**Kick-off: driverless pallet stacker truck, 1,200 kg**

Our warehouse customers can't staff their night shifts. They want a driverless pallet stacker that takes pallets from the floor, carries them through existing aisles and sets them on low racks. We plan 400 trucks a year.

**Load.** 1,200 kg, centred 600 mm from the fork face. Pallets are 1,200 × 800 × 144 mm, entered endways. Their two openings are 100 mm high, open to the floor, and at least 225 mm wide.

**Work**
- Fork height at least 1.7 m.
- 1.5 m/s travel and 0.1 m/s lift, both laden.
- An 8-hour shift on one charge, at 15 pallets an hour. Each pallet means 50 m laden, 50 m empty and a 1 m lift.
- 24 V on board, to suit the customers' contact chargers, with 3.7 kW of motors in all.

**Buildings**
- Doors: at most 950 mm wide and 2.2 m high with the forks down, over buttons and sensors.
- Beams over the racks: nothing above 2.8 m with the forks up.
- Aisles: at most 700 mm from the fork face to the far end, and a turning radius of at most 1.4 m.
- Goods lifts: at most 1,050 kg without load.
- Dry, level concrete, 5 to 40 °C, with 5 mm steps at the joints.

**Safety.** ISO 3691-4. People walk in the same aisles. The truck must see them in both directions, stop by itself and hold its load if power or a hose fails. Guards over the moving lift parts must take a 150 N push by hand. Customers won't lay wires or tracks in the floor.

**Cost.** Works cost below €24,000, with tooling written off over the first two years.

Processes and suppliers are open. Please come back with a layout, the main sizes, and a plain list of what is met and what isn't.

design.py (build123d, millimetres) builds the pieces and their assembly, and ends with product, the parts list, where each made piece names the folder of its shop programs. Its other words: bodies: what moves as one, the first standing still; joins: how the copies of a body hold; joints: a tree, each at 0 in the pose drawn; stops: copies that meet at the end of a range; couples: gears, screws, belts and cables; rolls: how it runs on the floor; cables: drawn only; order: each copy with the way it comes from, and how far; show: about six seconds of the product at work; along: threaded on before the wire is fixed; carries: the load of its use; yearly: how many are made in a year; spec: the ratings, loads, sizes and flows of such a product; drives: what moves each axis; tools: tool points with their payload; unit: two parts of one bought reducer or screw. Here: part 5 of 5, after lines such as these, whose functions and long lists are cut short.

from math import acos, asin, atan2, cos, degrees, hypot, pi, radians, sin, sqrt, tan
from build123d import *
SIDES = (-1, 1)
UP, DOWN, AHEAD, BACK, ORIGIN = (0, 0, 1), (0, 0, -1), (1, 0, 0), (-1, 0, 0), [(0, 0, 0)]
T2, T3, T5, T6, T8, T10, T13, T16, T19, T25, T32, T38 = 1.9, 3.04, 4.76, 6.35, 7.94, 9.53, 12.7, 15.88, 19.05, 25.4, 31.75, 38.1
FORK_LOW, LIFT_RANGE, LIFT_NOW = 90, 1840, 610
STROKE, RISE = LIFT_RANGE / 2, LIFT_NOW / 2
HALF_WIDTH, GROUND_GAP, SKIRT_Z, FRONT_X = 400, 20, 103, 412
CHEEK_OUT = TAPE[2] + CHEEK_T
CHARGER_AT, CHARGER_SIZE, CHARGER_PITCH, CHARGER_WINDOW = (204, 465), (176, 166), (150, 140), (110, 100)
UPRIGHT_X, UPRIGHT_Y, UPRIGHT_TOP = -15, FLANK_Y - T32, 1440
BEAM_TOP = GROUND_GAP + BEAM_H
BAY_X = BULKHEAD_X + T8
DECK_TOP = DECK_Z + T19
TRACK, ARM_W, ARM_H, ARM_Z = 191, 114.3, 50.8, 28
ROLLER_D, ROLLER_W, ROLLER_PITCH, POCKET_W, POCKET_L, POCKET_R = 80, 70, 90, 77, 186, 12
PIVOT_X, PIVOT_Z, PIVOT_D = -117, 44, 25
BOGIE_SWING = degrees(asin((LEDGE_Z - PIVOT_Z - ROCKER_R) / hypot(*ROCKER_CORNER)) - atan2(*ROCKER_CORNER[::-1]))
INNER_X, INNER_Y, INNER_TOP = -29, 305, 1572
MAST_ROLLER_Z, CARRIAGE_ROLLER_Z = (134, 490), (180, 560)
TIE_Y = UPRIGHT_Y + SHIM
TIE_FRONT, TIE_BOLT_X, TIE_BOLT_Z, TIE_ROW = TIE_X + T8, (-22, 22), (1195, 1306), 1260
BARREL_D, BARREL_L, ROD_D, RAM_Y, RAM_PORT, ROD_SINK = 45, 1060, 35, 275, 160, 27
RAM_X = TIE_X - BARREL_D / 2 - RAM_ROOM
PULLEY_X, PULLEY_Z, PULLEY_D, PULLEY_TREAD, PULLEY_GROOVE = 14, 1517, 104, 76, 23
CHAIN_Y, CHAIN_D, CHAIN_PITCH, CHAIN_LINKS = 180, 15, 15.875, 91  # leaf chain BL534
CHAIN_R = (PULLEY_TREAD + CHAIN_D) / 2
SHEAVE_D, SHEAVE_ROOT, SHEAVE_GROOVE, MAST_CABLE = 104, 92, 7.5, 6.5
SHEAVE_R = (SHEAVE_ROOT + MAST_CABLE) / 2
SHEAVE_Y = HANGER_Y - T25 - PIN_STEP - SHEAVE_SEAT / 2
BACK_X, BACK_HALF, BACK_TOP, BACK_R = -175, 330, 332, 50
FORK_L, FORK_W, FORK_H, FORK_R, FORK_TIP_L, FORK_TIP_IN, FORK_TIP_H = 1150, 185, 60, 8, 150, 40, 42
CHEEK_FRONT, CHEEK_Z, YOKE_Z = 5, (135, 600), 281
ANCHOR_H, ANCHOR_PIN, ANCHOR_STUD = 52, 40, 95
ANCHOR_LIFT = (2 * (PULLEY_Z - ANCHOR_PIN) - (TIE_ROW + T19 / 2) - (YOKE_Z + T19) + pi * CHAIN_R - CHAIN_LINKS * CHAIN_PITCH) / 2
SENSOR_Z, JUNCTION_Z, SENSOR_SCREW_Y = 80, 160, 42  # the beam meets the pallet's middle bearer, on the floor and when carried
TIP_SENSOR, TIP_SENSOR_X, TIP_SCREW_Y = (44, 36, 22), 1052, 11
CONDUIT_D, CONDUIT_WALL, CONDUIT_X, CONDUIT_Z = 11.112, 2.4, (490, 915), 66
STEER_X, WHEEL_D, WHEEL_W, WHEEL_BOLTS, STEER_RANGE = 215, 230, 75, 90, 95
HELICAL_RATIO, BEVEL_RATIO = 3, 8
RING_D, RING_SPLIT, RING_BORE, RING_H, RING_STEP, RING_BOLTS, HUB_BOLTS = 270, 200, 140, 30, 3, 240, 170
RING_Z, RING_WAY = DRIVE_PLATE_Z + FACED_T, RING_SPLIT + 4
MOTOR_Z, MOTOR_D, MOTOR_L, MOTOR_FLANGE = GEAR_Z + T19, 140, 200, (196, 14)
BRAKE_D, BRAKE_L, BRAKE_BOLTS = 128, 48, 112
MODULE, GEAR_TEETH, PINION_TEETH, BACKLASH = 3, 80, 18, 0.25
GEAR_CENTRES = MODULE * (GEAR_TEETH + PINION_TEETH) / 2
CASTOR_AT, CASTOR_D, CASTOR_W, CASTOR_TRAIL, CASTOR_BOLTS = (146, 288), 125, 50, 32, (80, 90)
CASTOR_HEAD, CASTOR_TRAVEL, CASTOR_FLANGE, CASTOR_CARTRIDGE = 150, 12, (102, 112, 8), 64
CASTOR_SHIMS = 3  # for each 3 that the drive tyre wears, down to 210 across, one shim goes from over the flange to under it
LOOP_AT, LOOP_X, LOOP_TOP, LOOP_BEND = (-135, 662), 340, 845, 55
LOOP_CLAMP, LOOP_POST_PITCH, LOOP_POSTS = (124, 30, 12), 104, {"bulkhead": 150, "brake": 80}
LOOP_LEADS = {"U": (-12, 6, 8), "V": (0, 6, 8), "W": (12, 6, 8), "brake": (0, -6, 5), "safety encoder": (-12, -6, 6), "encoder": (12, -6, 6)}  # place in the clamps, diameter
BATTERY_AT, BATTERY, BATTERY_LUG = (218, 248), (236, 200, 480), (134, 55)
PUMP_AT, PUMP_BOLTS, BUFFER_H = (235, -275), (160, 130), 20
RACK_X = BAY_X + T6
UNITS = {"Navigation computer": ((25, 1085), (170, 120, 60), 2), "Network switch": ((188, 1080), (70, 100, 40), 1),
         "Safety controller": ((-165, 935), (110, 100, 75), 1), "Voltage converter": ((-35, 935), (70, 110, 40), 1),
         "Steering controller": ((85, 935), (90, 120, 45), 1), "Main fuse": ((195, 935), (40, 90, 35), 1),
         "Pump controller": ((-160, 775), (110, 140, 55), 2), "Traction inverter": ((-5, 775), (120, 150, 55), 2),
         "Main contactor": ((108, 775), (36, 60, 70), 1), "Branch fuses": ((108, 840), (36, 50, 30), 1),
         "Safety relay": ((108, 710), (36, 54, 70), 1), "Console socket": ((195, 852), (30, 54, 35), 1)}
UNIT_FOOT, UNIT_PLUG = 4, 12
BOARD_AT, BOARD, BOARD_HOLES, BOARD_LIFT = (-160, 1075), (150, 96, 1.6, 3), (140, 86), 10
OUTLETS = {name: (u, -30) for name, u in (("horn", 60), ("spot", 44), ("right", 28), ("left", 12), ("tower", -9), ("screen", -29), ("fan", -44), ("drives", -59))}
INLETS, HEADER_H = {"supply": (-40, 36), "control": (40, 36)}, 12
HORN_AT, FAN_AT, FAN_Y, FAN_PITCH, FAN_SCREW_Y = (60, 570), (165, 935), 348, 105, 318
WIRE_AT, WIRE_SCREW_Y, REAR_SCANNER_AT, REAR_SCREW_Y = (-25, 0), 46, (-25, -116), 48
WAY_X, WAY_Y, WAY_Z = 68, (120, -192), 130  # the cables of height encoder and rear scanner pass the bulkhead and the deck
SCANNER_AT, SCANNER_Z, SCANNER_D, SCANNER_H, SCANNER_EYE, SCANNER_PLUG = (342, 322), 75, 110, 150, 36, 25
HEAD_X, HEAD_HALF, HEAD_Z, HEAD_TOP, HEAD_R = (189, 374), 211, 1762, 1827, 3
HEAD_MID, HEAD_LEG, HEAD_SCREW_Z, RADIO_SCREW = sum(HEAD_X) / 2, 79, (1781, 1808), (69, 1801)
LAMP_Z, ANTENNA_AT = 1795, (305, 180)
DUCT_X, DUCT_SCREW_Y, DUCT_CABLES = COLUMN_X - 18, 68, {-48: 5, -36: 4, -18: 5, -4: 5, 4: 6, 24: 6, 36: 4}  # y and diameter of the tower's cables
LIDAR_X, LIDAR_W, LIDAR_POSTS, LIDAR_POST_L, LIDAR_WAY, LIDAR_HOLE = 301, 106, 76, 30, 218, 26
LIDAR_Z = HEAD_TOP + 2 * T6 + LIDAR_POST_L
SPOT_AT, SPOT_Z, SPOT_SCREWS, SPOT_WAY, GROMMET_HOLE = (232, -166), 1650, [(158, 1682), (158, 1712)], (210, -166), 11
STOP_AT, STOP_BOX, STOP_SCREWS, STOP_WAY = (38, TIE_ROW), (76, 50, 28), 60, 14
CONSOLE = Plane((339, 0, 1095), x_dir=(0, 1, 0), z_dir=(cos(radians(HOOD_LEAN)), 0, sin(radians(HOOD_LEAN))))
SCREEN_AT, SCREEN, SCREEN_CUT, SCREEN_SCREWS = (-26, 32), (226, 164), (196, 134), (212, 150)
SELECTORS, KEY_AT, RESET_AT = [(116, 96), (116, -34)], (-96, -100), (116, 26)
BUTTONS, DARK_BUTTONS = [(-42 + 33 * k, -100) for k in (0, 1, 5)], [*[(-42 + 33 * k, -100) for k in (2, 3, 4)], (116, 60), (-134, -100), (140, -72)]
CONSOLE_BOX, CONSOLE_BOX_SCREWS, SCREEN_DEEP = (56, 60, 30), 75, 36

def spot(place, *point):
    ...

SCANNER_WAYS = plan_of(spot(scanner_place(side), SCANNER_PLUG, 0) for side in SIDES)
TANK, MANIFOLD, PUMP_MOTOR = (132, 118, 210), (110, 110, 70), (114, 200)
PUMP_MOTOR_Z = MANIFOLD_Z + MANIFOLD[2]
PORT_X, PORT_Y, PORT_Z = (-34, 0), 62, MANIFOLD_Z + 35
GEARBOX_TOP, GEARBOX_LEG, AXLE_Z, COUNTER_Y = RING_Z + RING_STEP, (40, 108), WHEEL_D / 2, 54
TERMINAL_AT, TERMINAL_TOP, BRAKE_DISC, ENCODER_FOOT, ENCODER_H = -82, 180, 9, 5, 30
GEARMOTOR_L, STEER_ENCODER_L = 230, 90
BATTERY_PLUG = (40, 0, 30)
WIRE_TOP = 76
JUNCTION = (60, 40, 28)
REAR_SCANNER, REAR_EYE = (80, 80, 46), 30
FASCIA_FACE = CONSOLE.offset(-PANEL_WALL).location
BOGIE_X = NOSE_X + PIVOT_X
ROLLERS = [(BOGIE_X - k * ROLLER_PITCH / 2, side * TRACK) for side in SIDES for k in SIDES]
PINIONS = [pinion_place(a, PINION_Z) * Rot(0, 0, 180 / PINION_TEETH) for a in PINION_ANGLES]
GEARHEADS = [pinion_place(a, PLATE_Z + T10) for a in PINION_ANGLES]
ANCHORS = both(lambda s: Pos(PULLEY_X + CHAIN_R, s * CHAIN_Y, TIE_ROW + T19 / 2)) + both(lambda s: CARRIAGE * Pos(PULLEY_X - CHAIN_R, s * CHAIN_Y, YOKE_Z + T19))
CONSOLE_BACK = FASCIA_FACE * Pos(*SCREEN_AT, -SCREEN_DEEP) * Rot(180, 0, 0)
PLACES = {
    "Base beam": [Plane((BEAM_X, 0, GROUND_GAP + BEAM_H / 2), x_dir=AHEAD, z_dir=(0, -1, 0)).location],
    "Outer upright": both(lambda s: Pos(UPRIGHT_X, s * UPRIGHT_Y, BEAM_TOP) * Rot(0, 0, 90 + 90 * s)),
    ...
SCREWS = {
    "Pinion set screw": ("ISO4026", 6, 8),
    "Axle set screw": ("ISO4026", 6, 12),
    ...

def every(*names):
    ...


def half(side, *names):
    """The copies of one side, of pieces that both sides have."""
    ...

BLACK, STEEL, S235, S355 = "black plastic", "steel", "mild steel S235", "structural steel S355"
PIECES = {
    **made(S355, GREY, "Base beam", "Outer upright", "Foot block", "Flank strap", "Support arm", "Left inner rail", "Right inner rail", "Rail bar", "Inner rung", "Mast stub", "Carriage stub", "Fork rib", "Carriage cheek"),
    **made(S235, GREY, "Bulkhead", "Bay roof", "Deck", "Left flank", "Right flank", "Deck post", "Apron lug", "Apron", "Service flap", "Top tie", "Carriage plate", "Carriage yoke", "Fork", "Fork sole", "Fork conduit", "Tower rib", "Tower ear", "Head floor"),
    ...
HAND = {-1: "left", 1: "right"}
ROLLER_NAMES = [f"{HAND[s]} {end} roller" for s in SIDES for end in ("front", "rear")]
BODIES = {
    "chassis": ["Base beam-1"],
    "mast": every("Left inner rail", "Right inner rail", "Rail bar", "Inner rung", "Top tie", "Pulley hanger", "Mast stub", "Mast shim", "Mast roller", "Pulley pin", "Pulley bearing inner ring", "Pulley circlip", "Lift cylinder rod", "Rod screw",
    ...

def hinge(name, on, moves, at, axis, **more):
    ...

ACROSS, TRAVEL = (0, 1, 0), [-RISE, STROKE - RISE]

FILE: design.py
JOINTS = [
    {"name": "lift", "type": "slide", "on": "chassis", "moves": "mast", "at": [UPRIGHT_X, 0, MAST_ROLLER_Z[1] + RISE], "axis": list(UP), "range": TRAVEL},
    {"name": "carriage", "type": "slide", "on": "mast", "moves": "carriage", "at": [INNER_X, 0, CARRIAGE_ROLLER_Z[1] + LIFT_NOW], "axis": list(UP), "range": TRAVEL},
    *[hinge(f"{HAND[s]} pulley", "mast", f"{HAND[s]} pulley", (PULLEY_X, s * CHAIN_Y, PULLEY_Z + RISE), ACROSS) for s in SIDES],
    hinge("sheave", "mast", "sheave", (PULLEY_X, -SHEAVE_Y, PULLEY_Z + RISE), ACROSS),
    hinge("steering", "chassis", "drive unit", (STEER_X, 0, RING_Z + RING_H / 2), UP, range=[-STEER_RANGE, STEER_RANGE]),
    hinge("traction", "drive unit", "drive wheel", (STEER_X, 0, AXLE_Z), ACROSS),
    hinge("countershaft", "drive unit", "countershaft", (STEER_X, COUNTER_Y, WHEEL_D), UP),
    hinge("traction rotor", "drive unit", "traction rotor", (STEER_X, 0, MOTOR_Z + MOTOR_L / 2), UP),
    *[hinge(name, "chassis", name, place.position, UP) for name, place in zip(("steering pinion", "encoder pinion"), GEARHEADS)],
    *[hinge(f"{HAND[s]} castor", "chassis", f"{HAND[s]} castor", (CASTOR_AT[0], s * CASTOR_AT[1], CASTOR_HEAD), UP) for s in SIDES],
    *[hinge(f"{HAND[s]} castor wheel", f"{HAND[s]} castor", f"{HAND[s]} castor wheel", (CASTOR_AT[0] - CASTOR_TRAIL, s * CASTOR_AT[1], CASTOR_D / 2), ACROSS) for s in SIDES],
    # a bogie follows the floor; it reaches its ledges only over a sill, or with the arm jacked up
    *[hinge(f"{HAND[s]} bogie", "chassis", f"{HAND[s]} bogie", (BOGIE_X, s * TRACK, PIVOT_Z), ACROSS, range=[-BOGIE_SWING, BOGIE_SWING], holds_by="load") for s in SIDES],
    *[hinge(name, f"{name.split()[0]} bogie", name, (x, y, ROLLER_D / 2), ACROSS) for name, (x, y) in zip(ROLLER_NAMES, ROLLERS)],
]


def joined(how, first, second):
    """Each copy of first to its share of the copies of second."""
    a, b = (every(n) if isinstance(n, str) else n for n in (first, second))
    return [[a[k * len(a) // max(len(a), len(b))], b[k * len(b) // max(len(a), len(b))], how] for k in range(max(len(a), len(b)))]


FLANKS, RAILS = every("Left flank", "Right flank"), every("Left inner rail", "Right inner rail")
# MAG welds: the support arms' roots, the uprights' flanges, the mast stubs and the forks' heels are welded right through, the rest are fillets.
# The toes of those four are ground, and so are the top ends of the seams of bulkhead and straps on the uprights.
# Over a fork's top and both its bends, the heel's weld is built up and ground to a hollow of R12; under it, each rib's inner fillet of 6 runs on through the plate's notch.
WELDS = [("Base beam", "Outer upright"), ("Base beam", "Support arm"), ("Support arm", "Wheel housing"), ("Bulkhead", "Outer upright"), ("Bulkhead", "Base beam"), ("Bulkhead", "Deck"), ("Bulkhead", "Bay roof"),
         ("Base beam", "Foot block"), ("Outer upright", "Foot block"), (FLANKS, "Foot block"), ("Outer upright", "Flank strap"), (FLANKS, "Flank strap"),
         ("Bulkhead", FLANKS), ("Deck", FLANKS), ("Deck", "Deck post"), ("Deck", "Apron lug"), ("Base band", "Band tab"),
         (RAILS, "Rail bar"), (RAILS, "Mast stub"), ("Top tie", "Rail bar"), ("Top tie", RAILS),
         ("Inner rung", RAILS[:1]), ("Inner rung", RAILS[1:]),
         ("Carriage plate", "Fork"), ("Carriage plate", "Fork rib"), ("Fork", "Fork rib"), ("Fork", "Fork sole"), ("Carriage plate", "Carriage cheek"), ("Carriage yoke", "Carriage cheek"), ("Carriage plate", "Carriage yoke"),
         ("Carriage cheek", "Carriage stub"), ("Fork", "Fork conduit"),
         ("Mast tie", "Cylinder saddle"), ("Mast tie", "Saddle rib"), ("Cylinder saddle", "Saddle rib"), ("Mast tie", "Guard shelf"), ("Guard shelf", "Guard strip"), ("Guard shelf", "Guard post"), ("Mast tie", "Hood bracket"), ("Mast tie", "Tie cover"),
         ("Tower rib", "Tower ear"), ("Tower rib", "Head floor"), ("Head shell", "Head frame"), ("Lidar base", "Plug hood"),
         (every("Left corner guard", "Right corner guard"), "Corner packer"), ("Corner packer", ["Corner tab-1", "Corner tab-3"]), (every("Left corner guard", "Right corner guard"), ["Corner tab-2", "Corner tab-4"])]
PRESSED = [("Deck", "Hood dowel"), ("Drive plate", "Ring dowel"), ("Rocker", "Roller axle"), ("Rocker", "Rocker bush"),
           ("Load roller", "Roller bearing outer ring"), ("Mast stub", "Mast roller"), ("Carriage stub", "Carriage roller"), ("Pulley hanger", "Pulley pin"),
           ("Chain pulley", "Pulley bearing outer ring"), ("Cable sheave", "Sheave bearing outer ring")]
# foam tape under the side covers, methacrylate at the inserts, elastic polyurethane adhesive at the fascia and the cushions
GLUED = [(FLANKS, "Cover tape"), (every("Left side cover", "Right side cover"), "Cover tape"), ("Centre panel", "Panel insert"), ("Centre panel", "Fascia"), ("Hood bracket", "Hood cushion")]
# the maker of each of these bought units bonds or pots its parts
GLUED += [("Charging plate", every("Plus contact", "Minus contact")), ("Touchscreen", "Touchscreen glass"), ("Status lamp", "Status lamp lens")]
STACKED = [("Pallet", "Fork"), ("Wide carton", "Pallet"), ("Narrow carton", "Pallet"), ("Cube carton", "Pallet"), ("Flat carton", ["Wide carton-1"]), ("Tall carton", ["Wide carton-1", "Wide carton-2"]),
           ("Small carton", ["Wide carton-2", "Narrow carton-1"])]
JOINS = [join for how, pairs in (("weld", WELDS), ("press", PRESSED), ("glue", GLUED), ("rests", STACKED)) for pair in pairs for join in joined(how, *pair)]


# ---------------------------------------------------------------- order of assembly
def put(what, way=None, travel=60, **more):
    names = every(what) if isinstance(what, str) and what in PLACES else [what] if isinstance(what, str) else what
    return {"put": names, **({"from": [round(v, 6) for v in way], "travel": travel} if way else {}), **more}


def each_side(*names, travel=60, inward=False):
    return [put(half(s, name), (0, -s if inward else s, 0), travel) for name in names for s in SIDES]


def axial(name, numbers=None, travel=40, then=None):
    """Copies that go in along their own axis, those of one direction in one step; then is the way on out, if that differs."""
    ways = {}
    for k in numbers or range(1, len(PLACES[name]) + 1):
        way = Plane(PLACES[name][k - 1]).z_dir
        ways.setdefault(tuple(round(v, 6) for v in way), []).append(f"{name}-{k}")
    return [put(names, path=[[travel * v for v in way], then]) if then else put(names, way, travel) for way, names in ways.items()]


def driven(*names):
    return [step for name in names for step in axial(name, travel=SCREWS[name][2] + 2)]


def group(name, *steps):
    return {"group": name, "steps": [s for step in steps for s in (step if isinstance(step, list) else [step])]}


def bearing(kind, k):
    return put([f"{kind} bearing {ring} ring-{k}" for ring in ("outer", "inner")], Plane(PLACES[f"{kind} bearing outer ring"][k - 1]).z_dir, 45)


def numbers(side, name):
    return [int(copy.rpartition("-")[2]) for copy in half(side, name)]


def bogie_half(k):
    """A rocker with its bush, and the axle that is pressed into it with its roller between two shims."""
    way, shims = Plane(PLACES["Roller axle"][k]).z_dir, [f"Roller shim-{2 * k + j}" for j in (1, 2)][::1 if k % 2 == 0 else -1]
    return group(f"bogie half {k + 1}", put(f"Rocker-{k + 1}"), put(f"Rocker bush-{k + 1}", -way, 20), put(f"Roller axle-{k + 1}", way), *[put(what, way, 100) for what in (shims[0], f"@{ROLLER_NAMES[k]}", shims[1])])


LEFT, RIGHT, FACE = (0, -1, 0), (0, 1, 0), tuple(CONSOLE.z_dir)
BEHIND, OUT_OF_BAY = tuple(-CONSOLE.z_dir), [400, 0, 0]
CORNERS = {-1: "Left corner guard", 1: "Right corner guard"}
ORDER = group(
    "truck",
    # each weldment is welded and coated before its bearings, glands and units go on; the chassis comes first
    put("Base beam"), put("Outer upright", UP), each_side("Foot block", "Flank strap"), put("Support arm", BACK), put("Wheel housing", BACK), put("Bulkhead", AHEAD), put("Bay roof", AHEAD), put("Deck", AHEAD), put("Deck post", DOWN), put("Apron lug", UP),
    put("Left flank", LEFT), put("Right flank", RIGHT), put("Hood dowel", UP), driven("Steering stop"),
    axial("Chassis gland", (1, 2, 3, 4), 40, then=OUT_OF_BAY), axial("Chassis gland", (5, 6), 14),
    # load rollers
    *[group(name, put(f"Load roller-{k + 1}"), bearing("Roller", 2 * k + 1), bearing("Roller", 2 * k + 2)) for k, name in enumerate(ROLLER_NAMES)], [bogie_half(k) for k in range(len(ROLLERS))],
    *[[group(f"{HAND[s]} bogie", put(f"@bogie half {2 + s}"), put(f"@bogie half {3 + s}", RIGHT, 110)), put(f"@{HAND[s]} bogie", DOWN, 90)] for s in SIDES],
    axial("Bogie pin"), driven("Axle set screw", "Bogie pin plug"),
    # mast tie, cylinders and castors
    *[group(f"anchor {k}", put(f"Chain anchor-{k}"), put(f"Anchor jam nut-{k}", DOWN, 70)) for k in (1, 2, 3, 4)],
    group("mast tie", put("Mast tie"), put("Hood bracket", AHEAD), put("Guard shelf", UP), put("Guard strip", UP), put("Guard post", UP), put("Cylinder saddle", BACK), put("Saddle rib", BACK), put("Tie cover", AHEAD), put("Cable tensioner", UP, 100),
          [put(f"@anchor {k}", UP, 130) for k in (1, 2)], put(half(-1, "Anchor nut"), DOWN), put(half(-1, "Anchor lock nut"), DOWN)), put("@mast tie", UP, 300), put("Tie shim", BACK, 100), driven("Tie bolt"),
    [put(half(s, "Lift cylinder barrel", "Lift cylinder rod"), path=[[0, 45 * s, 0], [0, 0, 1400]]) for s in SIDES], driven("Cylinder foot screw"), put("Cylinder clamp", UP, 660), driven("Clamp bolt"),
    [put(every("Castor shim")[k::CASTOR_SHIMS], DOWN, 260) for k in range(CASTOR_SHIMS)][::-1],
    *[put(half(s, "Castor housing", "Castor fork", "Castor wheel"), DOWN, 260) for s in SIDES], axial("Castor bolt", travel=260),
    # corner scanners and their guards
    *[[group(f"{HAND[s]} scanner", put(half(s, "Safety scanner", "Safety scanner window")), put(half(s, "Scanner bracket"), (-0.707, -0.707 * s, 0)), axial("Scanner screw", numbers(s, "Scanner screw"), 14)),
       put(f"@{HAND[s]} scanner", DOWN, 230)] for s in SIDES], driven("Scanner bracket screw"),
    group("band", put("Base band"), each_side("Band tab")), put("@band", AHEAD, 360), put("Band shim", DOWN), each_side("Scanner guard", travel=220), driven("Band bolt", "Band tab screw"),
    # drive and steering
    put("Horn", AHEAD, 400),
    group("drive seat", put("Drive plate"), put("Ring dowel", UP), put(every("Slewing ring outer", "Slewing ring inner"), UP), driven("Slewing ring bolt")),
    axial("Spherical washer", then=OUT_OF_BAY), put("@drive seat", path=[[0, 0, 60], OUT_OF_BAY]), axial("Drive plate bolt", travel=100, then=OUT_OF_BAY),
    group("wheel drive", put(every("Gearbox housing", "Gearbox input", "Gearbox countershaft", "Gearbox output")), put(every("Wheel hub", "Drive tyre"), LEFT, 150), driven("Wheel bolt")), put("@wheel drive", DOWN, 355),
    put("Steering gear", UP), driven("Gearbox screw"),
    group("traction motor", put(every("Traction motor stator", "Traction motor rotor")), put("Motor key", AHEAD, 20), put("Brake key", AHEAD, 20), put(every("Brake body", "Brake disc"), UP, 80), driven("Brake screw"),
          put("Traction encoder", UP), driven("Encoder screw"), put("Short loop post", UP, 12)), put("@traction motor", UP), driven("Motor bolt"),
    axial("Pillar", travel=400, then=OUT_OF_BAY),
    *[[group(name, put(every(name, f"{name} shaft")), put(half(s, "Pinion plate"), DOWN), axial("Gearhead screw", numbers(s, "Gearhead screw"), 22),
             put(half(s, "Pinion key"), Plane(PINIONS[s > 0]).x_dir, 20), put(half(s, "Steering pinion"), DOWN), axial("Pinion set screw", numbers(s, "Pinion set screw"), 12)), put(f"@{name}", path=[[0, 0, 400], OUT_OF_BAY])]
      for s, name in zip(SIDES, ("Steering gearmotor", "Steering encoder"))],
    axial("Pillar washer", travel=400, then=OUT_OF_BAY), axial("Pillar bolt", travel=400, then=OUT_OF_BAY),
    # mast and carriage
    put("Height encoder", UP), put(every("Rear safety scanner", "Rear scanner window"), BACK, 120), driven("Height encoder screw", "Rear scanner screw"),
    *[group(f"{HAND[s]} fork", put(half(s, "Fork")), put(half(s, "Fork conduit"), DOWN), put(half(s, "Fork sole"), DOWN)) for s in SIDES],
    group("carriage", put("Carriage plate"), put("Fork rib", DOWN, 180), [put(f"@{HAND[s]} fork", UP, 320) for s in SIDES], put("Carriage yoke", AHEAD), put("Carriage cheek", AHEAD, 160), each_side("Carriage stub", "Carriage shim", "Carriage roller"),
          put("Pallet sensor", AHEAD), put("Junction box", AHEAD), put("Fork tip sensor", BACK, 130), driven("Pallet sensor screw", "Tip sensor screw"), put("Wire eye", DOWN, 20), put("Carriage gland", UP, 20),
          [put(f"@anchor {k}", UP, 70) for k in (3, 4)], put(half(1, "Anchor nut"), DOWN), put(half(1, "Anchor lock nut"), DOWN)),
    *[group(f"{HAND[s]} upright", put(rail), put(half(s, "Mast stub"), (0, s, 0)), put(half(s, "Rail bar"), (0, s, 0))) for s, rail in zip(SIDES, RAILS)],
    *[group(f"{HAND[s]} pulley", put(half(s, "Chain pulley")), bearing("Pulley", 2 + s), bearing("Pulley", 3 + s), axial("Pulley bore circlip", numbers(s, "Pulley bore circlip"), 12)) for s in SIDES],
    group("sheave", put("Cable sheave"), bearing("Sheave", 1), axial("Sheave bore circlip", travel=12)),
    *[group(f"{HAND[s]} hanger", put(half(s, "Pulley hanger")), put(half(s, "Pulley pin"), (0, -s, 0), 90), put(f"@{HAND[s]} pulley", (0, s, 0), 50), axial("Pulley circlip", numbers(s, "Pulley circlip"), 12),
            [put("@sheave", RIGHT, 40), *axial("Sheave circlip", travel=12)] * (s < 0)) for s in SIDES],
    group("inner mast", put("Top tie"), put("@left upright", DOWN), put("@right upright", DOWN), put("Inner rung", AHEAD), each_side("Mast shim", "Mast roller"),
          [put(f"@{HAND[s]} hanger", AHEAD, 160) for s in SIDES], driven("Hanger screw"), put("@carriage", DOWN, 900)),
    put("@inner mast", UP, 1560), driven("Rod screw"),
    # hydraulics, electrics and battery
    group("electronics", put("Electronics plate"), [put(name, AHEAD) for name in UNITS], driven("Controller screw"), put("Board standoff", AHEAD, 12), put("Relay board", AHEAD), driven("Board screw")),
    put("@electronics", AHEAD, 400), axial("Electronics plate screw", travel=400),
    group("fan", put("Fan bracket"), put("Fan", LEFT), driven("Fan screw"), axial("Fan nut", travel=12)), put("@fan", AHEAD, 400), axial("Fan bracket screw", travel=400),
    axial("Pump buffer", travel=60, then=[300, 0, 0]), axial("Hydraulic power pack", travel=25, then=[300, 0, 0]), axial("Pump nut", travel=530, then=[300, 0, 0]),
    axial("Long loop post", travel=400), axial("Loop clamp", [1], 400), axial("Loop clamp", [2], 20, OUT_OF_BAY),
    axial("Loop clamp screw", (1, 2), 400), axial("Loop clamp screw", (3, 4), then=OUT_OF_BAY),
    put("Battery", path=[[0, 0, 110], [330, 0, 0]]), driven("Battery screw"), put("Battery stay", path=[[60, 0, 0], [0, 0, 40], [400, 0, 0]]),
    axial("Stay screw", travel=50, then=[400, 0, 0]),
    each_side("Cover tape"), put("Left side cover", LEFT), put("Right side cover", RIGHT), put(every("Charging plate", "Plus contact", "Minus contact"), RIGHT), driven("Charging plate screw"),
    put("Service flap", RIGHT), driven("Flap screw"),
    # sensor tower
    group("lidar mount", put("Lidar base"), put("Plug hood", UP)),
    group("lidar", put(every("Navigation lidar", "Navigation lidar window", "Navigation lidar cap")), put("Lidar plate", DOWN), put("Lidar post", DOWN, 20)),
    *[group(f"{HAND[s]} head end", put(half(s, "Head end")), put(half(s, "Status lamp", "Status lamp lens"), (0, s, 0), 20), put(half(s, "Lamp nut"), (0, -s, 0), 20)) for s in SIDES],
    group("head", put("Head shell"), each_side("Head frame"), put("@lidar mount", UP), put("Lidar grommet", DOWN, 16), put("@lidar", UP), driven("Lidar screw"), put("Antenna", UP, 20), put("Antenna nut", DOWN, 20),
          put("Radio", DOWN), driven("Radio screw"), put("@left head end", LEFT), put("@right head end", RIGHT), driven("Head end screw")),
    group("tower", put("Head floor"), put("Tower rib", DOWN), each_side("Tower ear"), put("Grommet", DOWN, 12), put("Cable clamp", UP), driven("Cable clamp screw"), put("@head", UP), driven("Head screw"), put("Foot cover", AHEAD, 120), put("Column cover", AHEAD), driven("Cover screw"),
          put("Spot bracket", LEFT), driven("Spot bracket screw"), put(every("Warning spot", "Warning spot lens", "Spot pivot"), LEFT, 120), driven("Spot screw")),
    put("Left guard pane", path=[[-2, 2, 0], [0, 0, 700]]), put("Right guard pane", path=[[-2, -2, 0], [0, 0, 700]]), put("Strip block", AHEAD, 20), driven("Strip block screw", "Guard screw", "Guard post screw"),
    axial("Guard washer", travel=14, then=[0, 0, 700]), axial("Guard nut", travel=14, then=[0, 0, 700]), put("@tower", AHEAD, 300), driven("Tower bolt"),
    *[put(half(s, "Emergency stop box", "Emergency stop collar", "Emergency stop button"), (0, s, 0)) for s in SIDES], driven("Stop box screw"),
    # corner guards, apron and hood
    *[[group(f"{HAND[s]} corner", put(CORNERS[s]), put(half(s, "Corner packer"), (0, -s, 0)), put(half(s, "Corner tab")[:1], (0, -s, 0)), put(half(s, "Corner tab")[1:], BACK)),
       put(f"@{HAND[s]} corner", AHEAD, 260)] for s in SIDES], driven("Flank screw"), put("Apron", AHEAD, 100), driven("Apron screw"),
    group("console", put("Fascia"), put(every("Touchscreen", "Touchscreen glass"), FACE), driven("Screen screw"), [put(name, FACE) for name in ("Selector switch", "Key switch", "Lit button", "Black button", "Reset button")],
          put("Selector nut", BEHIND), put("Button nut", BEHIND), put("Console box", BEHIND), driven("Console box screw")),
    group("hood", put("Centre panel"), put("@console", BEHIND, 120), put("Panel insert", BEHIND), put("Hood hook", BACK), put("Left shoulder", BEHIND, 200), put("Right shoulder", BEHIND, 200),
          axial("Panel washer", travel=15), driven("Shoulder screw", "Hook screw")),
    axial("Hood cushion", travel=15), put("@hood", path=[[0, 0, 12], [450, 0, 0]]), axial("Hood cap", travel=15), driven("Hood screw"),
    # the load
    put("Pallet", path=[[0, 0, 10], [-1250, 0, 0]]), [put(name, UP, 400) for name in ("Wide carton", "Narrow carton", "Cube carton", "Tall carton", "Flat carton", "Small carton")],
)["steps"]


# ---------------------------------------------------------------- cables, hoses and chains
def cable(d, finish, *route):
    """A cable along straight runs with rounded corners; a body's name in the route holds for the corners after it, and a corner (x, y, z, r) has a radius of its own."""
    body, corners = "chassis", []
    for item in route:
        if isinstance(item, str):
            body = item
        else:
            x, y, z, radius, *_ = *item, 3.5 * d
            corners.append((body, Vector(x, y, z), radius))
    ways = [(b[1] - a[1]).normalized() for a, b in zip(corners, corners[1:])]
    through = [(*corners[0][:2], ways[0])]
    for (body, corner, radius), u, v in zip(corners[1:], ways, ways[1:]):
        reach = radius * tan(radians(u.get_angle(v)) / 2)
        through += [(body, corner - u * reach, u), (body, corner + v * reach, v)]
    through.append((*corners[-1][:2], ways[-1]))
    kept = [b for a, b in zip([None, *through], through) if a is None or (a[1] - b[1]).length > 1]
    return {"d": d, "finish": finish, "through": [[body, [round(v, 1) for v in point], [round(v, 3) for v in way]] for body, point, way in kept]}


def plug(name, y, z, lane):
    """From a pin on the plug of a unit, or from a header of the relay board, forward to the lane in which the cable runs on."""
    (u, v), x = (UNITS[name][0], UNITS[name][1][2] + UNIT_PLUG) if name in UNITS else (map(sum, zip(BOARD_AT, {**INLETS, **OUTLETS}[name])), BOARD_LIFT + BOARD[2] + HEADER_H)
    y, z = u + y, v + z
    return [(RACK_X + x, y, z), (lane, y, z)]


def link(d, finish, lane, first, second):
    return cable(d, finish, *plug(*first, lane), *plug(*second, lane)[::-1])


def rising(x, y, z, high):
    """Down from that height onto a terminal that looks up."""
    return [(x, y, high), (x, y, z)]


def up_the_tower(y):
    """Behind the foot cover and up into the column."""
    return [(150, y, 1150), (TIE_FRONT + 12, y, 1175), (TIE_FRONT + 12, y, 1345), (DUCT_X, y, 1420)]


def over_pulley(y, r):
    top = PULLEY_Z + RISE + r
    return ["mast", (PULLEY_X + r, y, top, r), (PULLEY_X - r, y, top, r), "carriage"]


def round_the_loop(name, finish, start, *end):
    """A lead of the drive unit: through the clamp on the bulkhead, round the free loop, and down the steering axis through the clamp on the brake to its terminal."""
    u, v, d = LOOP_LEADS[name]
    y, z, front, top, x = LOOP_AT[0] + u, LOOP_AT[1] + v, LOOP_X - v, LOOP_TOP - u, STEER_X + u
    loop = [(front, y, z, LOOP_BEND - v), (front, y, top, LOOP_BEND - u), (front, -v, top, LOOP_BEND - v), (x, -v, top, LOOP_BEND - u)]
    return cable(d, finish, *start, (start[-1][0], y, z), *loop, "drive unit", *[(x, -v, MOTOR_TOP + LOOP_POSTS["brake"] + up) for up in (LOOP_CLAMP[2], -20)], *end)


def to_console_box(at, deep):
    """The short lead from the back of a control to the side of the console box."""
    way, level = Vector(at) - Vector(SCREEN_AT), -SCREEN_DEEP - CONSOLE_BOX[2] + 8
    end = Vector(SCREEN_AT) + way / max(abs(way.X) / CONSOLE_BOX[0], abs(way.Y) / CONSOLE_BOX[1]) / 2
    return cable(3, CORD, spot(FASCIA_FACE, *at, -deep), spot(FASCIA_FACE, *at, level), spot(FASCIA_FACE, end.X, end.Y, level))


def to_fork_tip(side):
    """From the junction box through the carriage plate, along the fork's inner wall and through its conduit."""
    x, y, z, tip = BACK_X + T32 + 18, side * (TRACK - FORK_W / 2 + T6 + 4.6), LIFT_NOW + CONDUIT_Z, BACK_X - TIP_SENSOR_X + TIP_SENSOR[0] / 2
    return cable(4, CORD, "carriage", (x, side * JUNCTION[0] / 2, LIFT_NOW + JUNCTION_Z), (x, y, LIFT_NOW + JUNCTION_Z), (x, y, z), (tip + 50, y, z), (tip + 16, side * (TRACK - 30), z), (tip + 16, side * TRACK, z), (tip, side * TRACK, z))


def to_beam(way, unit, reach):
    """Down through the deck and back through the bulkhead, to the side of a unit on the base beam."""
    y = WAY_Y[way]
    return [(WAY_X, y, 340), (WAY_X, y, WAY_Z), (unit[0], y, WAY_Z), (unit[0], unit[1] + reach, WAY_Z)]


COMPUTER, SWITCH, SAFETY, CONVERTER, SERVO, FUSE, PUMP_DRIVE, INVERTER, CONTACTOR, BRANCH, RELAY, SOCKET = UNITS
PLUS, MINUS, CORD, DATA, BUS, SAFE = "red rubber", "black rubber", "dark grey rubber", "#3aa845 rubber", "purple rubber", "yellow rubber"
POLE_X, POLE_Y, POLE_Z = BATTERY_AT[0] + BATTERY_PLUG[0], BATTERY_AT[1], DECK_TOP + BATTERY[2] + BATTERY_PLUG[2]
PUMP_Z, SERVO_AT = DECK_TOP + BUFFER_H, GEARHEADS[0].position
HOSE_Y, MOTOR_TOP = -163, MOTOR_Z + MOTOR_L + BRAKE_L
CONTROLS = [*[(at, 44) for at in (*SELECTORS, KEY_AT)], *[(at, 34) for at in (*BUTTONS, *DARK_BUTTONS, RESET_AT)]]

# Rails
#   B+    24 V, 200 A: battery, switched on by the key on the console -> main fuse -> main contactor -> pump controller, traction inverter,
#         and by a 40 A fuse the steering controller. B- returns by the inverter; neither pole touches the frame.
#   AUX   24 V, 10 A: main fuse -> 15 A fuse -> voltage converter -> relay board, navigation computer, network switch, safety controller and relay.
#   LOGIC 24 V, 1 A: relay board -> the three motor controllers, which stay awake with the contactor open and precharge themselves before it closes.
#   SAFE  24 V, 2 A: AUX through two force-guided contacts in series, in the safety relay -> contactor coil, with a varistor and no diode.
#   BRAKE 24 V, 1 A: SAFE through a monitored output of the safety controller -> brake, with a varistor and no diode. Relay and output can each set it.
#   Charge 24 V, 150 A: charging plate -> battery's protection board, 35 mm2, which keeps the contacts dead until the truck has docked.
# Loads and inputs
#   Traction motor 62 A, 215 A peak: inverter, three cores of 16 mm2. Its encoder: one cable to the inverter, one to the safety controller. Brake 1 A: safety controller, 2 cores.
#   Steering motor 40 A peak and its encoder: steering controller, 4 x 6 mm2 and 8 cores. Steering angle encoder: safety controller, CAN with supply.
#   Pump motor 150 A: pump controller, two cores of 35 mm2. Lowering valve 1 A: pump controller, 2 cores. Height encoder: safety controller, CAN with supply.
#   Three scanners, two stop buttons: safety controller, one cable each with supply and two channels.
#   Pallet sensor, two fork tip sensors: junction box, and from it one 8-core cable over the mast to the safety controller.
#   Console: all leads end in its box, and one plug parts the hood from the truck. Reset and selectors: safety controller. Key: battery. Buttons: computer.
#   Horn 1.5 A: board relay. Left lamp, right lamp and spot, 0.1 to 0.35 A: a fused transistor outlet each, 2 cores.
#   Lidar and radio 0.7 A, screen 0.4 A, fan 0.2 A: fused board outlets, 2 cores each; data by Ethernet.
# Stops and limits, all in the safety controller
#   A stop button takes the torque off all three drives and shuts the lowering valve; the safety relay, as the second channel, drops contactor and brake.
#   The relay's feedback contact and the contactor's mirror contact must both have closed before the reset button works.
#   A scanner or tip sensor has the motor brake the truck to a stop, with 192 N m at the wheel at most, sets the brake, and only then takes the torque off; if the encoder shows no braking, the relay drops as well.
#   The brake is set at every standstill with the contactor closed, so the truck lifts and steers with its wheel held; it is let go once the motor has torque.
#   With the forks above 300, and whenever they lead, the speed is held to 0.3 m/s. The rear scanner looks under the load from a fork height of 290;
#   lower down the tip sensors watch. The draw wire is 99 out with the forks down, so a broken one reads under its range and stops the truck.
CABLES = [
    # power
    cable(11, PLUS, *plug(FUSE, 8, 0, POLE_X - 15), (POLE_X - 15, POLE_Y - 45, POLE_Z)),
    link(11, PLUS, 175, (FUSE, -8, -6), (CONTACTOR, 7, 0)),
    link(11, PLUS, 180, (CONTACTOR, -7, 7), (INVERTER, 24, 7)),
    link(11, PLUS, 180, (CONTACTOR, -7, -7), (PUMP_DRIVE, 44, -7)),
    cable(11, MINUS, *plug(INVERTER, 48, 7, 160), (160, 43, 870), *rising(POLE_X + 15, POLE_Y - 45, POLE_Z, 870)),
    link(11, MINUS, 160, (INVERTER, -48, -7), (PUMP_DRIVE, 26, -7)),
    *[cable(11, finish, *plug(PUMP_DRIVE, -32 - 10 * s, 7, 160), (160, -192 - 10 * s, 870), *rising(PUMP_AT[0], PUMP_AT[1] - 22 * s, PUMP_Z + PUMP_MOTOR_Z + PUMP_MOTOR[1] + 16, 870))
      for s, finish in zip(SIDES, (PLUS, MINUS))],
    *[cable(11, finish, (CHARGER_AT[0] + 25 * s, HALF_WIDTH + CHEEK_OUT, CHARGER_AT[1]), (CHARGER_AT[0] + 25 * s, 362, CHARGER_AT[1]), (CHARGER_AT[0] + 25 * s, 362, 840),
            *rising(POLE_X + 15 * s, POLE_Y + 30, POLE_Z, 840)) for s, finish in zip(SIDES, (PLUS, MINUS))],
    link(6, PLUS, 160, (CONTACTOR, 9, 10), (BRANCH, 8, -8)),
    link(6, PLUS, 160, (BRANCH, 8, 8), (SERVO, 35, -7)),
    link(6, MINUS, 145, (INVERTER, 48, -7), (SERVO, 25, -7)),
    link(4, PLUS, 135, (FUSE, -8, 9), (BRANCH, -8, 8)),
    link(4, PLUS, 128, (BRANCH, -8, -8), (CONVERTER, 24, 9)),
    link(4, MINUS, 140, (INVERTER, 36, -7), (CONVERTER, 24, -8)),
    link(7, CORD, 165, (CONVERTER, -24, 8), ("supply", 0, 0)),
    link(6, CORD, 150, (CONVERTER, -12, 8), (COMPUTER, -74, -7)),
    link(5, CORD, 145, (CONVERTER, 0, 8), (SWITCH, -24, -7)),
    link(5, CORD, 158, (CONVERTER, -24, -7), (SAFETY, 44, -7)),
    # drives
    *[round_the_loop(core, "orange rubber", plug(INVERTER, -16 + 13 * k, 7, 165), *rising(STEER_X + 18 * k, TERMINAL_AT, MOTOR_Z + TERMINAL_TOP, MOTOR_TOP + 18)) for k, core in enumerate("UVW", -1)],
    round_the_loop("encoder", CORD, plug(INVERTER, 10, -4, 148), (STEER_X + 12, 6, MOTOR_TOP + ENCODER_H)),
    round_the_loop("safety encoder", SAFE, [*plug(SAFETY, -32, -7, 205), (205, -147, 750), (148, -147, 720)], (STEER_X - 12, 6, MOTOR_TOP + ENCODER_H)),
    round_the_loop("brake", CORD, [*plug(SAFETY, -18, -7, 205), (205, -135, 750), (148, -135, 720)], *rising(STEER_X + 20, 45, MOTOR_TOP, MOTOR_TOP + 35)),
    *[cable(d, finish, *plug(SERVO, -34, 7 * s, 140), (140, -84 + 6 * s, 850), (140, -84 + 6 * s, 735), *rising(SERVO_AT.X, SERVO_AT.Y + 10 * s, SERVO_AT.Z + GEARMOTOR_L, 685))
      for s, d, finish in ((-1, 9, "orange rubber"), (1, 6, CORD))],
    cable(6, BUS, *plug(SAFETY, 32, -7, 235), *rising(STEER_X + GEAR_CENTRES, 0, SERVO_AT.Z + STEER_ENCODER_L, 760)),
    cable(5, CORD, *plug(PUMP_DRIVE, -5, 7, 250), *rising(PUMP_AT[0] + 85, PUMP_AT[1] - 22, PUMP_Z + PORT_Z + 19, 840)),
    link(4, CORD, 152, ("drives", 0, 0), (PUMP_DRIVE, 10, 8)),
    link(4, CORD, 135, (PUMP_DRIVE, 40, 8), (INVERTER, -28, -7)),
    link(4, CORD, 135, (INVERTER, 0, -7), (SERVO, -20, -7)),
    # safety circuit
    link(5, CORD, 165, (SAFETY, 20, 7), ("control", 0, 0)),
    link(7, SAFE, 169, (SAFETY, 44, 0), (RELAY, -8, 7)),
    link(5, CORD, 172, (CONVERTER, 0, -8), (RELAY, 8, -7)),
    link(5, SAFE, 155, (RELAY, 8, 7), (CONTACTOR, 9, -10)),
    link(5, SAFE, 155, (RELAY, -8, -7), (SAFETY, 8, 0)),
    link(5, SAFE, 160, (SAFETY, -5, -7), (PUMP_DRIVE, -5, -7)),
    cable(6, SAFE, *plug(SAFETY, -44, 0, 170), (170, -222, 860), (135, -222, 680), (135, WAY_Y[1], 410), *to_beam(1, REAR_SCANNER_AT, -REAR_SCANNER[1] / 2)),
    cable(6, BUS, *plug(SAFETY, 32, 0, 245), (245, 132, 900), (205, 132, 680), (WAY_X + 22, WAY_Y[0], 620), *to_beam(0, WIRE_AT, 30)),
    link(5, SAFE, 170, (SAFETY, 20, -7), (INVERTER, -40, 7)),
    link(5, SAFE, 185, (SAFETY, 44, 7), (SERVO, -20, 7)),
    *[cable(7, SAFE, *plug(SAFETY, -18 + 26 * s, -7, 225), (300, y * 0.8, 900), *rising(x, y, SCANNER_Z + SCANNER_H, 820)) for s, (x, y) in zip(SIDES, SCANNER_WAYS)],
    *[cable(5, SAFE, *plug(SAFETY, -18 + 26 * s, 7, 195), (195, s * 335, 1120), (STOP_AT[0] + STOP_WAY, s * 335, 1120), (STOP_AT[0] + STOP_WAY, s * 335, STOP_AT[1]),
            (STOP_AT[0] + STOP_WAY, s * (TIE_Y - 2), STOP_AT[1])) for s in SIDES],
    # the carriage's cable is a high-flex one, with a slack loop under its tensioner
    cable(MAST_CABLE, DATA, *plug(SAFETY, 32, 7, 178), (230, -SHEAVE_Y, 1020), (178, -SHEAVE_Y, 1145), (PULLEY_X + SHEAVE_R, -SHEAVE_Y, 1145), *over_pulley(-SHEAVE_Y, SHEAVE_R),
          (PULLEY_X - SHEAVE_R, -SHEAVE_Y, LIFT_NOW + 230), *rising(BACK_X + T32 + 14, 0, LIFT_NOW + JUNCTION_Z + JUNCTION[1] / 2, LIFT_NOW + 230)),
    cable(4, CORD, "carriage", *rising(BACK_X + T32 + 14, 0, LIFT_NOW + SENSOR_Z + 28, LIFT_NOW + JUNCTION_Z - JUNCTION[1] / 2)),
    *[to_fork_tip(s) for s in SIDES],
    # buses
    link(5, BUS, 152, (COMPUTER, 50, -7), (SERVO, 0, 7)),
    link(5, BUS, 152, (SERVO, 0, -7), (INVERTER, 36, 7)),
    link(5, BUS, 142, (INVERTER, -48, 8), (PUMP_DRIVE, 26, 8)),
    cable(5, BUS, *plug(COMPUTER, 62, -7, 220), *rising(POLE_X, POLE_Y - 10, POLE_Z, 940)),
    link(6, DATA, 148, (SWITCH, -24, 7), (COMPUTER, 74, 7)),
    link(6, DATA, 202, (SWITCH, 0, -7), (SAFETY, -5, 7)),
    # tower
    cable(6, DATA, *plug(SWITCH, 0, 7, 170), (170, 4, 1110), *up_the_tower(4), (DUCT_X, 4, 1776), (LIDAR_WAY - 2, 4, 1806), (LIDAR_WAY - 2, 4, LIDAR_Z + 13), (LIDAR_X - LIDAR_W / 2, 4, LIDAR_Z + 13)),
    cable(5, CORD, *plug("tower", 5, 0, 165), (165, -4, 1110), *up_the_tower(-4), (DUCT_X, -4, 1776), (LIDAR_WAY - 2, -4, 1806), (LIDAR_WAY - 2, -4, LIDAR_Z + 13), (LIDAR_X - LIDAR_W / 2, -4, LIDAR_Z + 13)),
    cable(6, DATA, *plug(SWITCH, 12, 7, 180), (180, 24, 1110), *up_the_tower(24), (DUCT_X, 24, RADIO_SCREW[1]), (HEAD_X[1] - T3 - 60, 24, RADIO_SCREW[1])),
    cable(5, CORD, *plug("tower", -5, 0, 175), (175, -18, 1110), *up_the_tower(-18), (DUCT_X, -18, RADIO_SCREW[1]), (HEAD_X[1] - T3 - 60, -18, RADIO_SCREW[1])),
    *[cable(3, MINUS, (340, s * (RADIO_SCREW[0] + 11), RADIO_SCREW[1]), (340, s * 105, RADIO_SCREW[1]), (320, s * 125, 1785), (ANTENNA_AT[0], s * ANTENNA_AT[1], 1785),
            (ANTENNA_AT[0], s * ANTENNA_AT[1], HEAD_TOP - 14)) for s in SIDES],
    *[cable(4, CORD, *plug(HAND[s], 0, 0, 185), (185, s * 36, 1110), *up_the_tower(s * 36), (DUCT_X, s * 36, LAMP_Z), (HEAD_MID, s * 120, LAMP_Z), (HEAD_MID, s * (HEAD_HALF - 13), LAMP_Z)) for s in SIDES],
    cable(5, MINUS, *plug("spot", 0, 0, 155), (155, -48, 1100), *up_the_tower(-48), (DUCT_X, -48, 1790), (*SPOT_WAY, 1790), (*SPOT_WAY, 1745),
          (SPOT_AT[0] - 40, SPOT_AT[1], SPOT_Z + 52), (SPOT_AT[0] - 14, SPOT_AT[1], SPOT_Z + 51)),
    # console, horn and fan
    *[to_console_box(at, deep) for at, deep in CONTROLS],
    to_console_box((SCREEN_AT[0] - 70, SCREEN_AT[1] + 30), SCREEN_DEEP),
    cable(12, CORD, *plug(SOCKET, 0, 0, 180), (300, 70, 830), (270, SCREEN_AT[0], 930), *[spot(CONSOLE_BACK, 0, 0, CONSOLE_BOX[2] + out) for out in (45, 0)]),
    link(6, DATA, 130, (SOCKET, -7, 10), (SWITCH, 24, -7)),
    link(6, CORD, 168, (SOCKET, 0, 10), (COMPUTER, 74, -7)),
    link(5, SAFE, 210, (SOCKET, 7, 10), (SAFETY, 20, 0)),
    link(5, CORD, 192, (SOCKET, -7, -10), ("screen", 0, 0)),
    cable(4, CORD, *plug(SOCKET, 7, -10, 140), *rising(POLE_X, POLE_Y + 8, POLE_Z, 842)),
    cable(5, CORD, *plug("horn", 0, 0, 220), (175, 66, 850), (175, 66, 690), (115, HORN_AT[0], 640), (115, *HORN_AT), (BAY_X + 36, *HORN_AT)),
    cable(3, CORD, *plug("fan", 0, 0, FAN_AT[0]), (FAN_AT[0], -310, FAN_AT[1]), (FAN_AT[0], -FAN_Y, FAN_AT[1])),
    cable(14, MINUS, (PUMP_AT[0] + PORT_X[0], PUMP_AT[1] + PORT_Y, PUMP_Z + PORT_Z), (PUMP_AT[0] + PORT_X[0], HOSE_Y, PUMP_Z + PORT_Z), (RAM_X, HOSE_Y, DECK_TOP + RAM_PORT),
          (RAM_X, BARREL_D / 2 + 24 - RAM_Y, DECK_TOP + RAM_PORT)),
    cable(14, MINUS, (PUMP_AT[0] + PORT_X[1], PUMP_AT[1] + PORT_Y, PUMP_Z + PORT_Z), (PUMP_AT[0] + PORT_X[1], HOSE_Y, PUMP_Z + PORT_Z), (160, HOSE_Y, 640), (RAM_X - 8, HOSE_Y, 640), (RAM_X - 8, 170, 640),
          (RAM_X, 170, DECK_TOP + RAM_PORT), (RAM_X, RAM_Y - BARREL_D / 2 - 24, DECK_TOP + RAM_PORT)),
    *[cable(CHAIN_D, "blackened steel", spot(fixed, 0, 0, ANCHOR_LIFT + ANCHOR_H), *over_pulley(s * CHAIN_Y, CHAIN_R), spot(moving, 0, 0, ANCHOR_LIFT + ANCHOR_H))
      for s, fixed, moving in zip(SIDES, ANCHORS, ANCHORS[2:])],
    # the height encoder's wire
    cable(1, STEEL, (*WIRE_AT, BEAM_TOP + WIRE_TOP), "carriage", (*WIRE_AT, YOKE_Z + LIFT_NOW - 16)),
]

product = {
    "name": "Driverless pallet stacker, 1200 kg",
    "yearly": 400,
    "pieces": PIECES,
    "bodies": BODIES,
    "joins": JOINS,
    "joints": JOINTS,
    "stops": [*[{"joint": "lift", "at": TRAVEL[0], "between": [copy, "Base beam-1"]} for copy in ("Left inner rail-1", "Carriage cheek-1")],
              {"joint": "lift", "at": TRAVEL[1], "between": ["Lift cylinder rod-1", "Lift cylinder barrel-1"]},
              *[{"joint": f"{HAND[s]} bogie", "at": k * BOGIE_SWING, "between": [half(s, "Rocker")[0], *half(s, "Wheel housing")]} for s in SIDES for k in SIDES]],
    "couples": [
        {"follows": "carriage", "drive": "lift", "ratio": 1, "cable": True},
        {"follows": "countershaft", "drive": "traction", "ratio": BEVEL_RATIO, "between": ["Gearbox countershaft-1", "Gearbox output-1"], "unit": True},
        {"follows": "traction rotor", "drive": "countershaft", "ratio": -HELICAL_RATIO, "between": ["Gearbox input-1", "Gearbox countershaft-1"], "unit": True},
        *[{"follows": name, "drive": "steering", "ratio": -GEAR_TEETH / PINION_TEETH, "between": [f"Steering pinion-{k}", "Steering gear-1"]} for k, name in ((1, "steering pinion"), (2, "encoder pinion"))],
    ],
    "drives": [
        {"joint": "traction", "by": ["Traction motor stator-1", "Traction motor rotor-1"], "rated": 72, "peak": 250, "speed": 830, "brake": True},
        {"joint": "steering", "by": ["Steering gearmotor-1", "Steering gearmotor shaft-1"], "rated": 240, "peak": 480, "speed": 80},
        # both cylinders together, at 168 and 175 bar; the rated load takes 162 bar with 11 % of friction
        {"joint": "lift", "by": ["Lift cylinder barrel-1", "Lift cylinder rod-1"], "rated": 32300, "peak": 33600, "speed": 57, "brake": True},
    ],
    "tools": [{"on": "Fork-1", "at": [BACK_X - 600, -TRACK, FORK_LOW + LIFT_NOW], "payload_kg": 1200}],
    "carries": [{"on": every("Fork"), "newtons": 11770}],
    "rolls": {"along": list(AHEAD), "driven_by": "traction",
              "wheels": [["traction", "Drive tyre-1"], *[[f"{HAND[s]} castor wheel", *half(s, "Castor wheel")] for s in SIDES], *[[name, f"Load roller-{k + 1}"] for k, name in enumerate(ROLLER_NAMES)]]},
    "cables": CABLES,
    "order": ORDER,
    "show": [{"move": {"lift": -200}, "seconds": 1}, {"move": {"traction": -400}, "seconds": 1.5}, {"move": {"steering": 60}, "seconds": 0.7}, {"move": {"steering": 0}, "seconds": 0.7},
             {"move": {"lift": TRAVEL[1]}, "seconds": 2}, {"move": {"lift": 0, "traction": 0}, "seconds": 1.5}],
    "spec": {"grams": 830000, "volts": 24, "watts": 3700, "run_hours": 8},
}
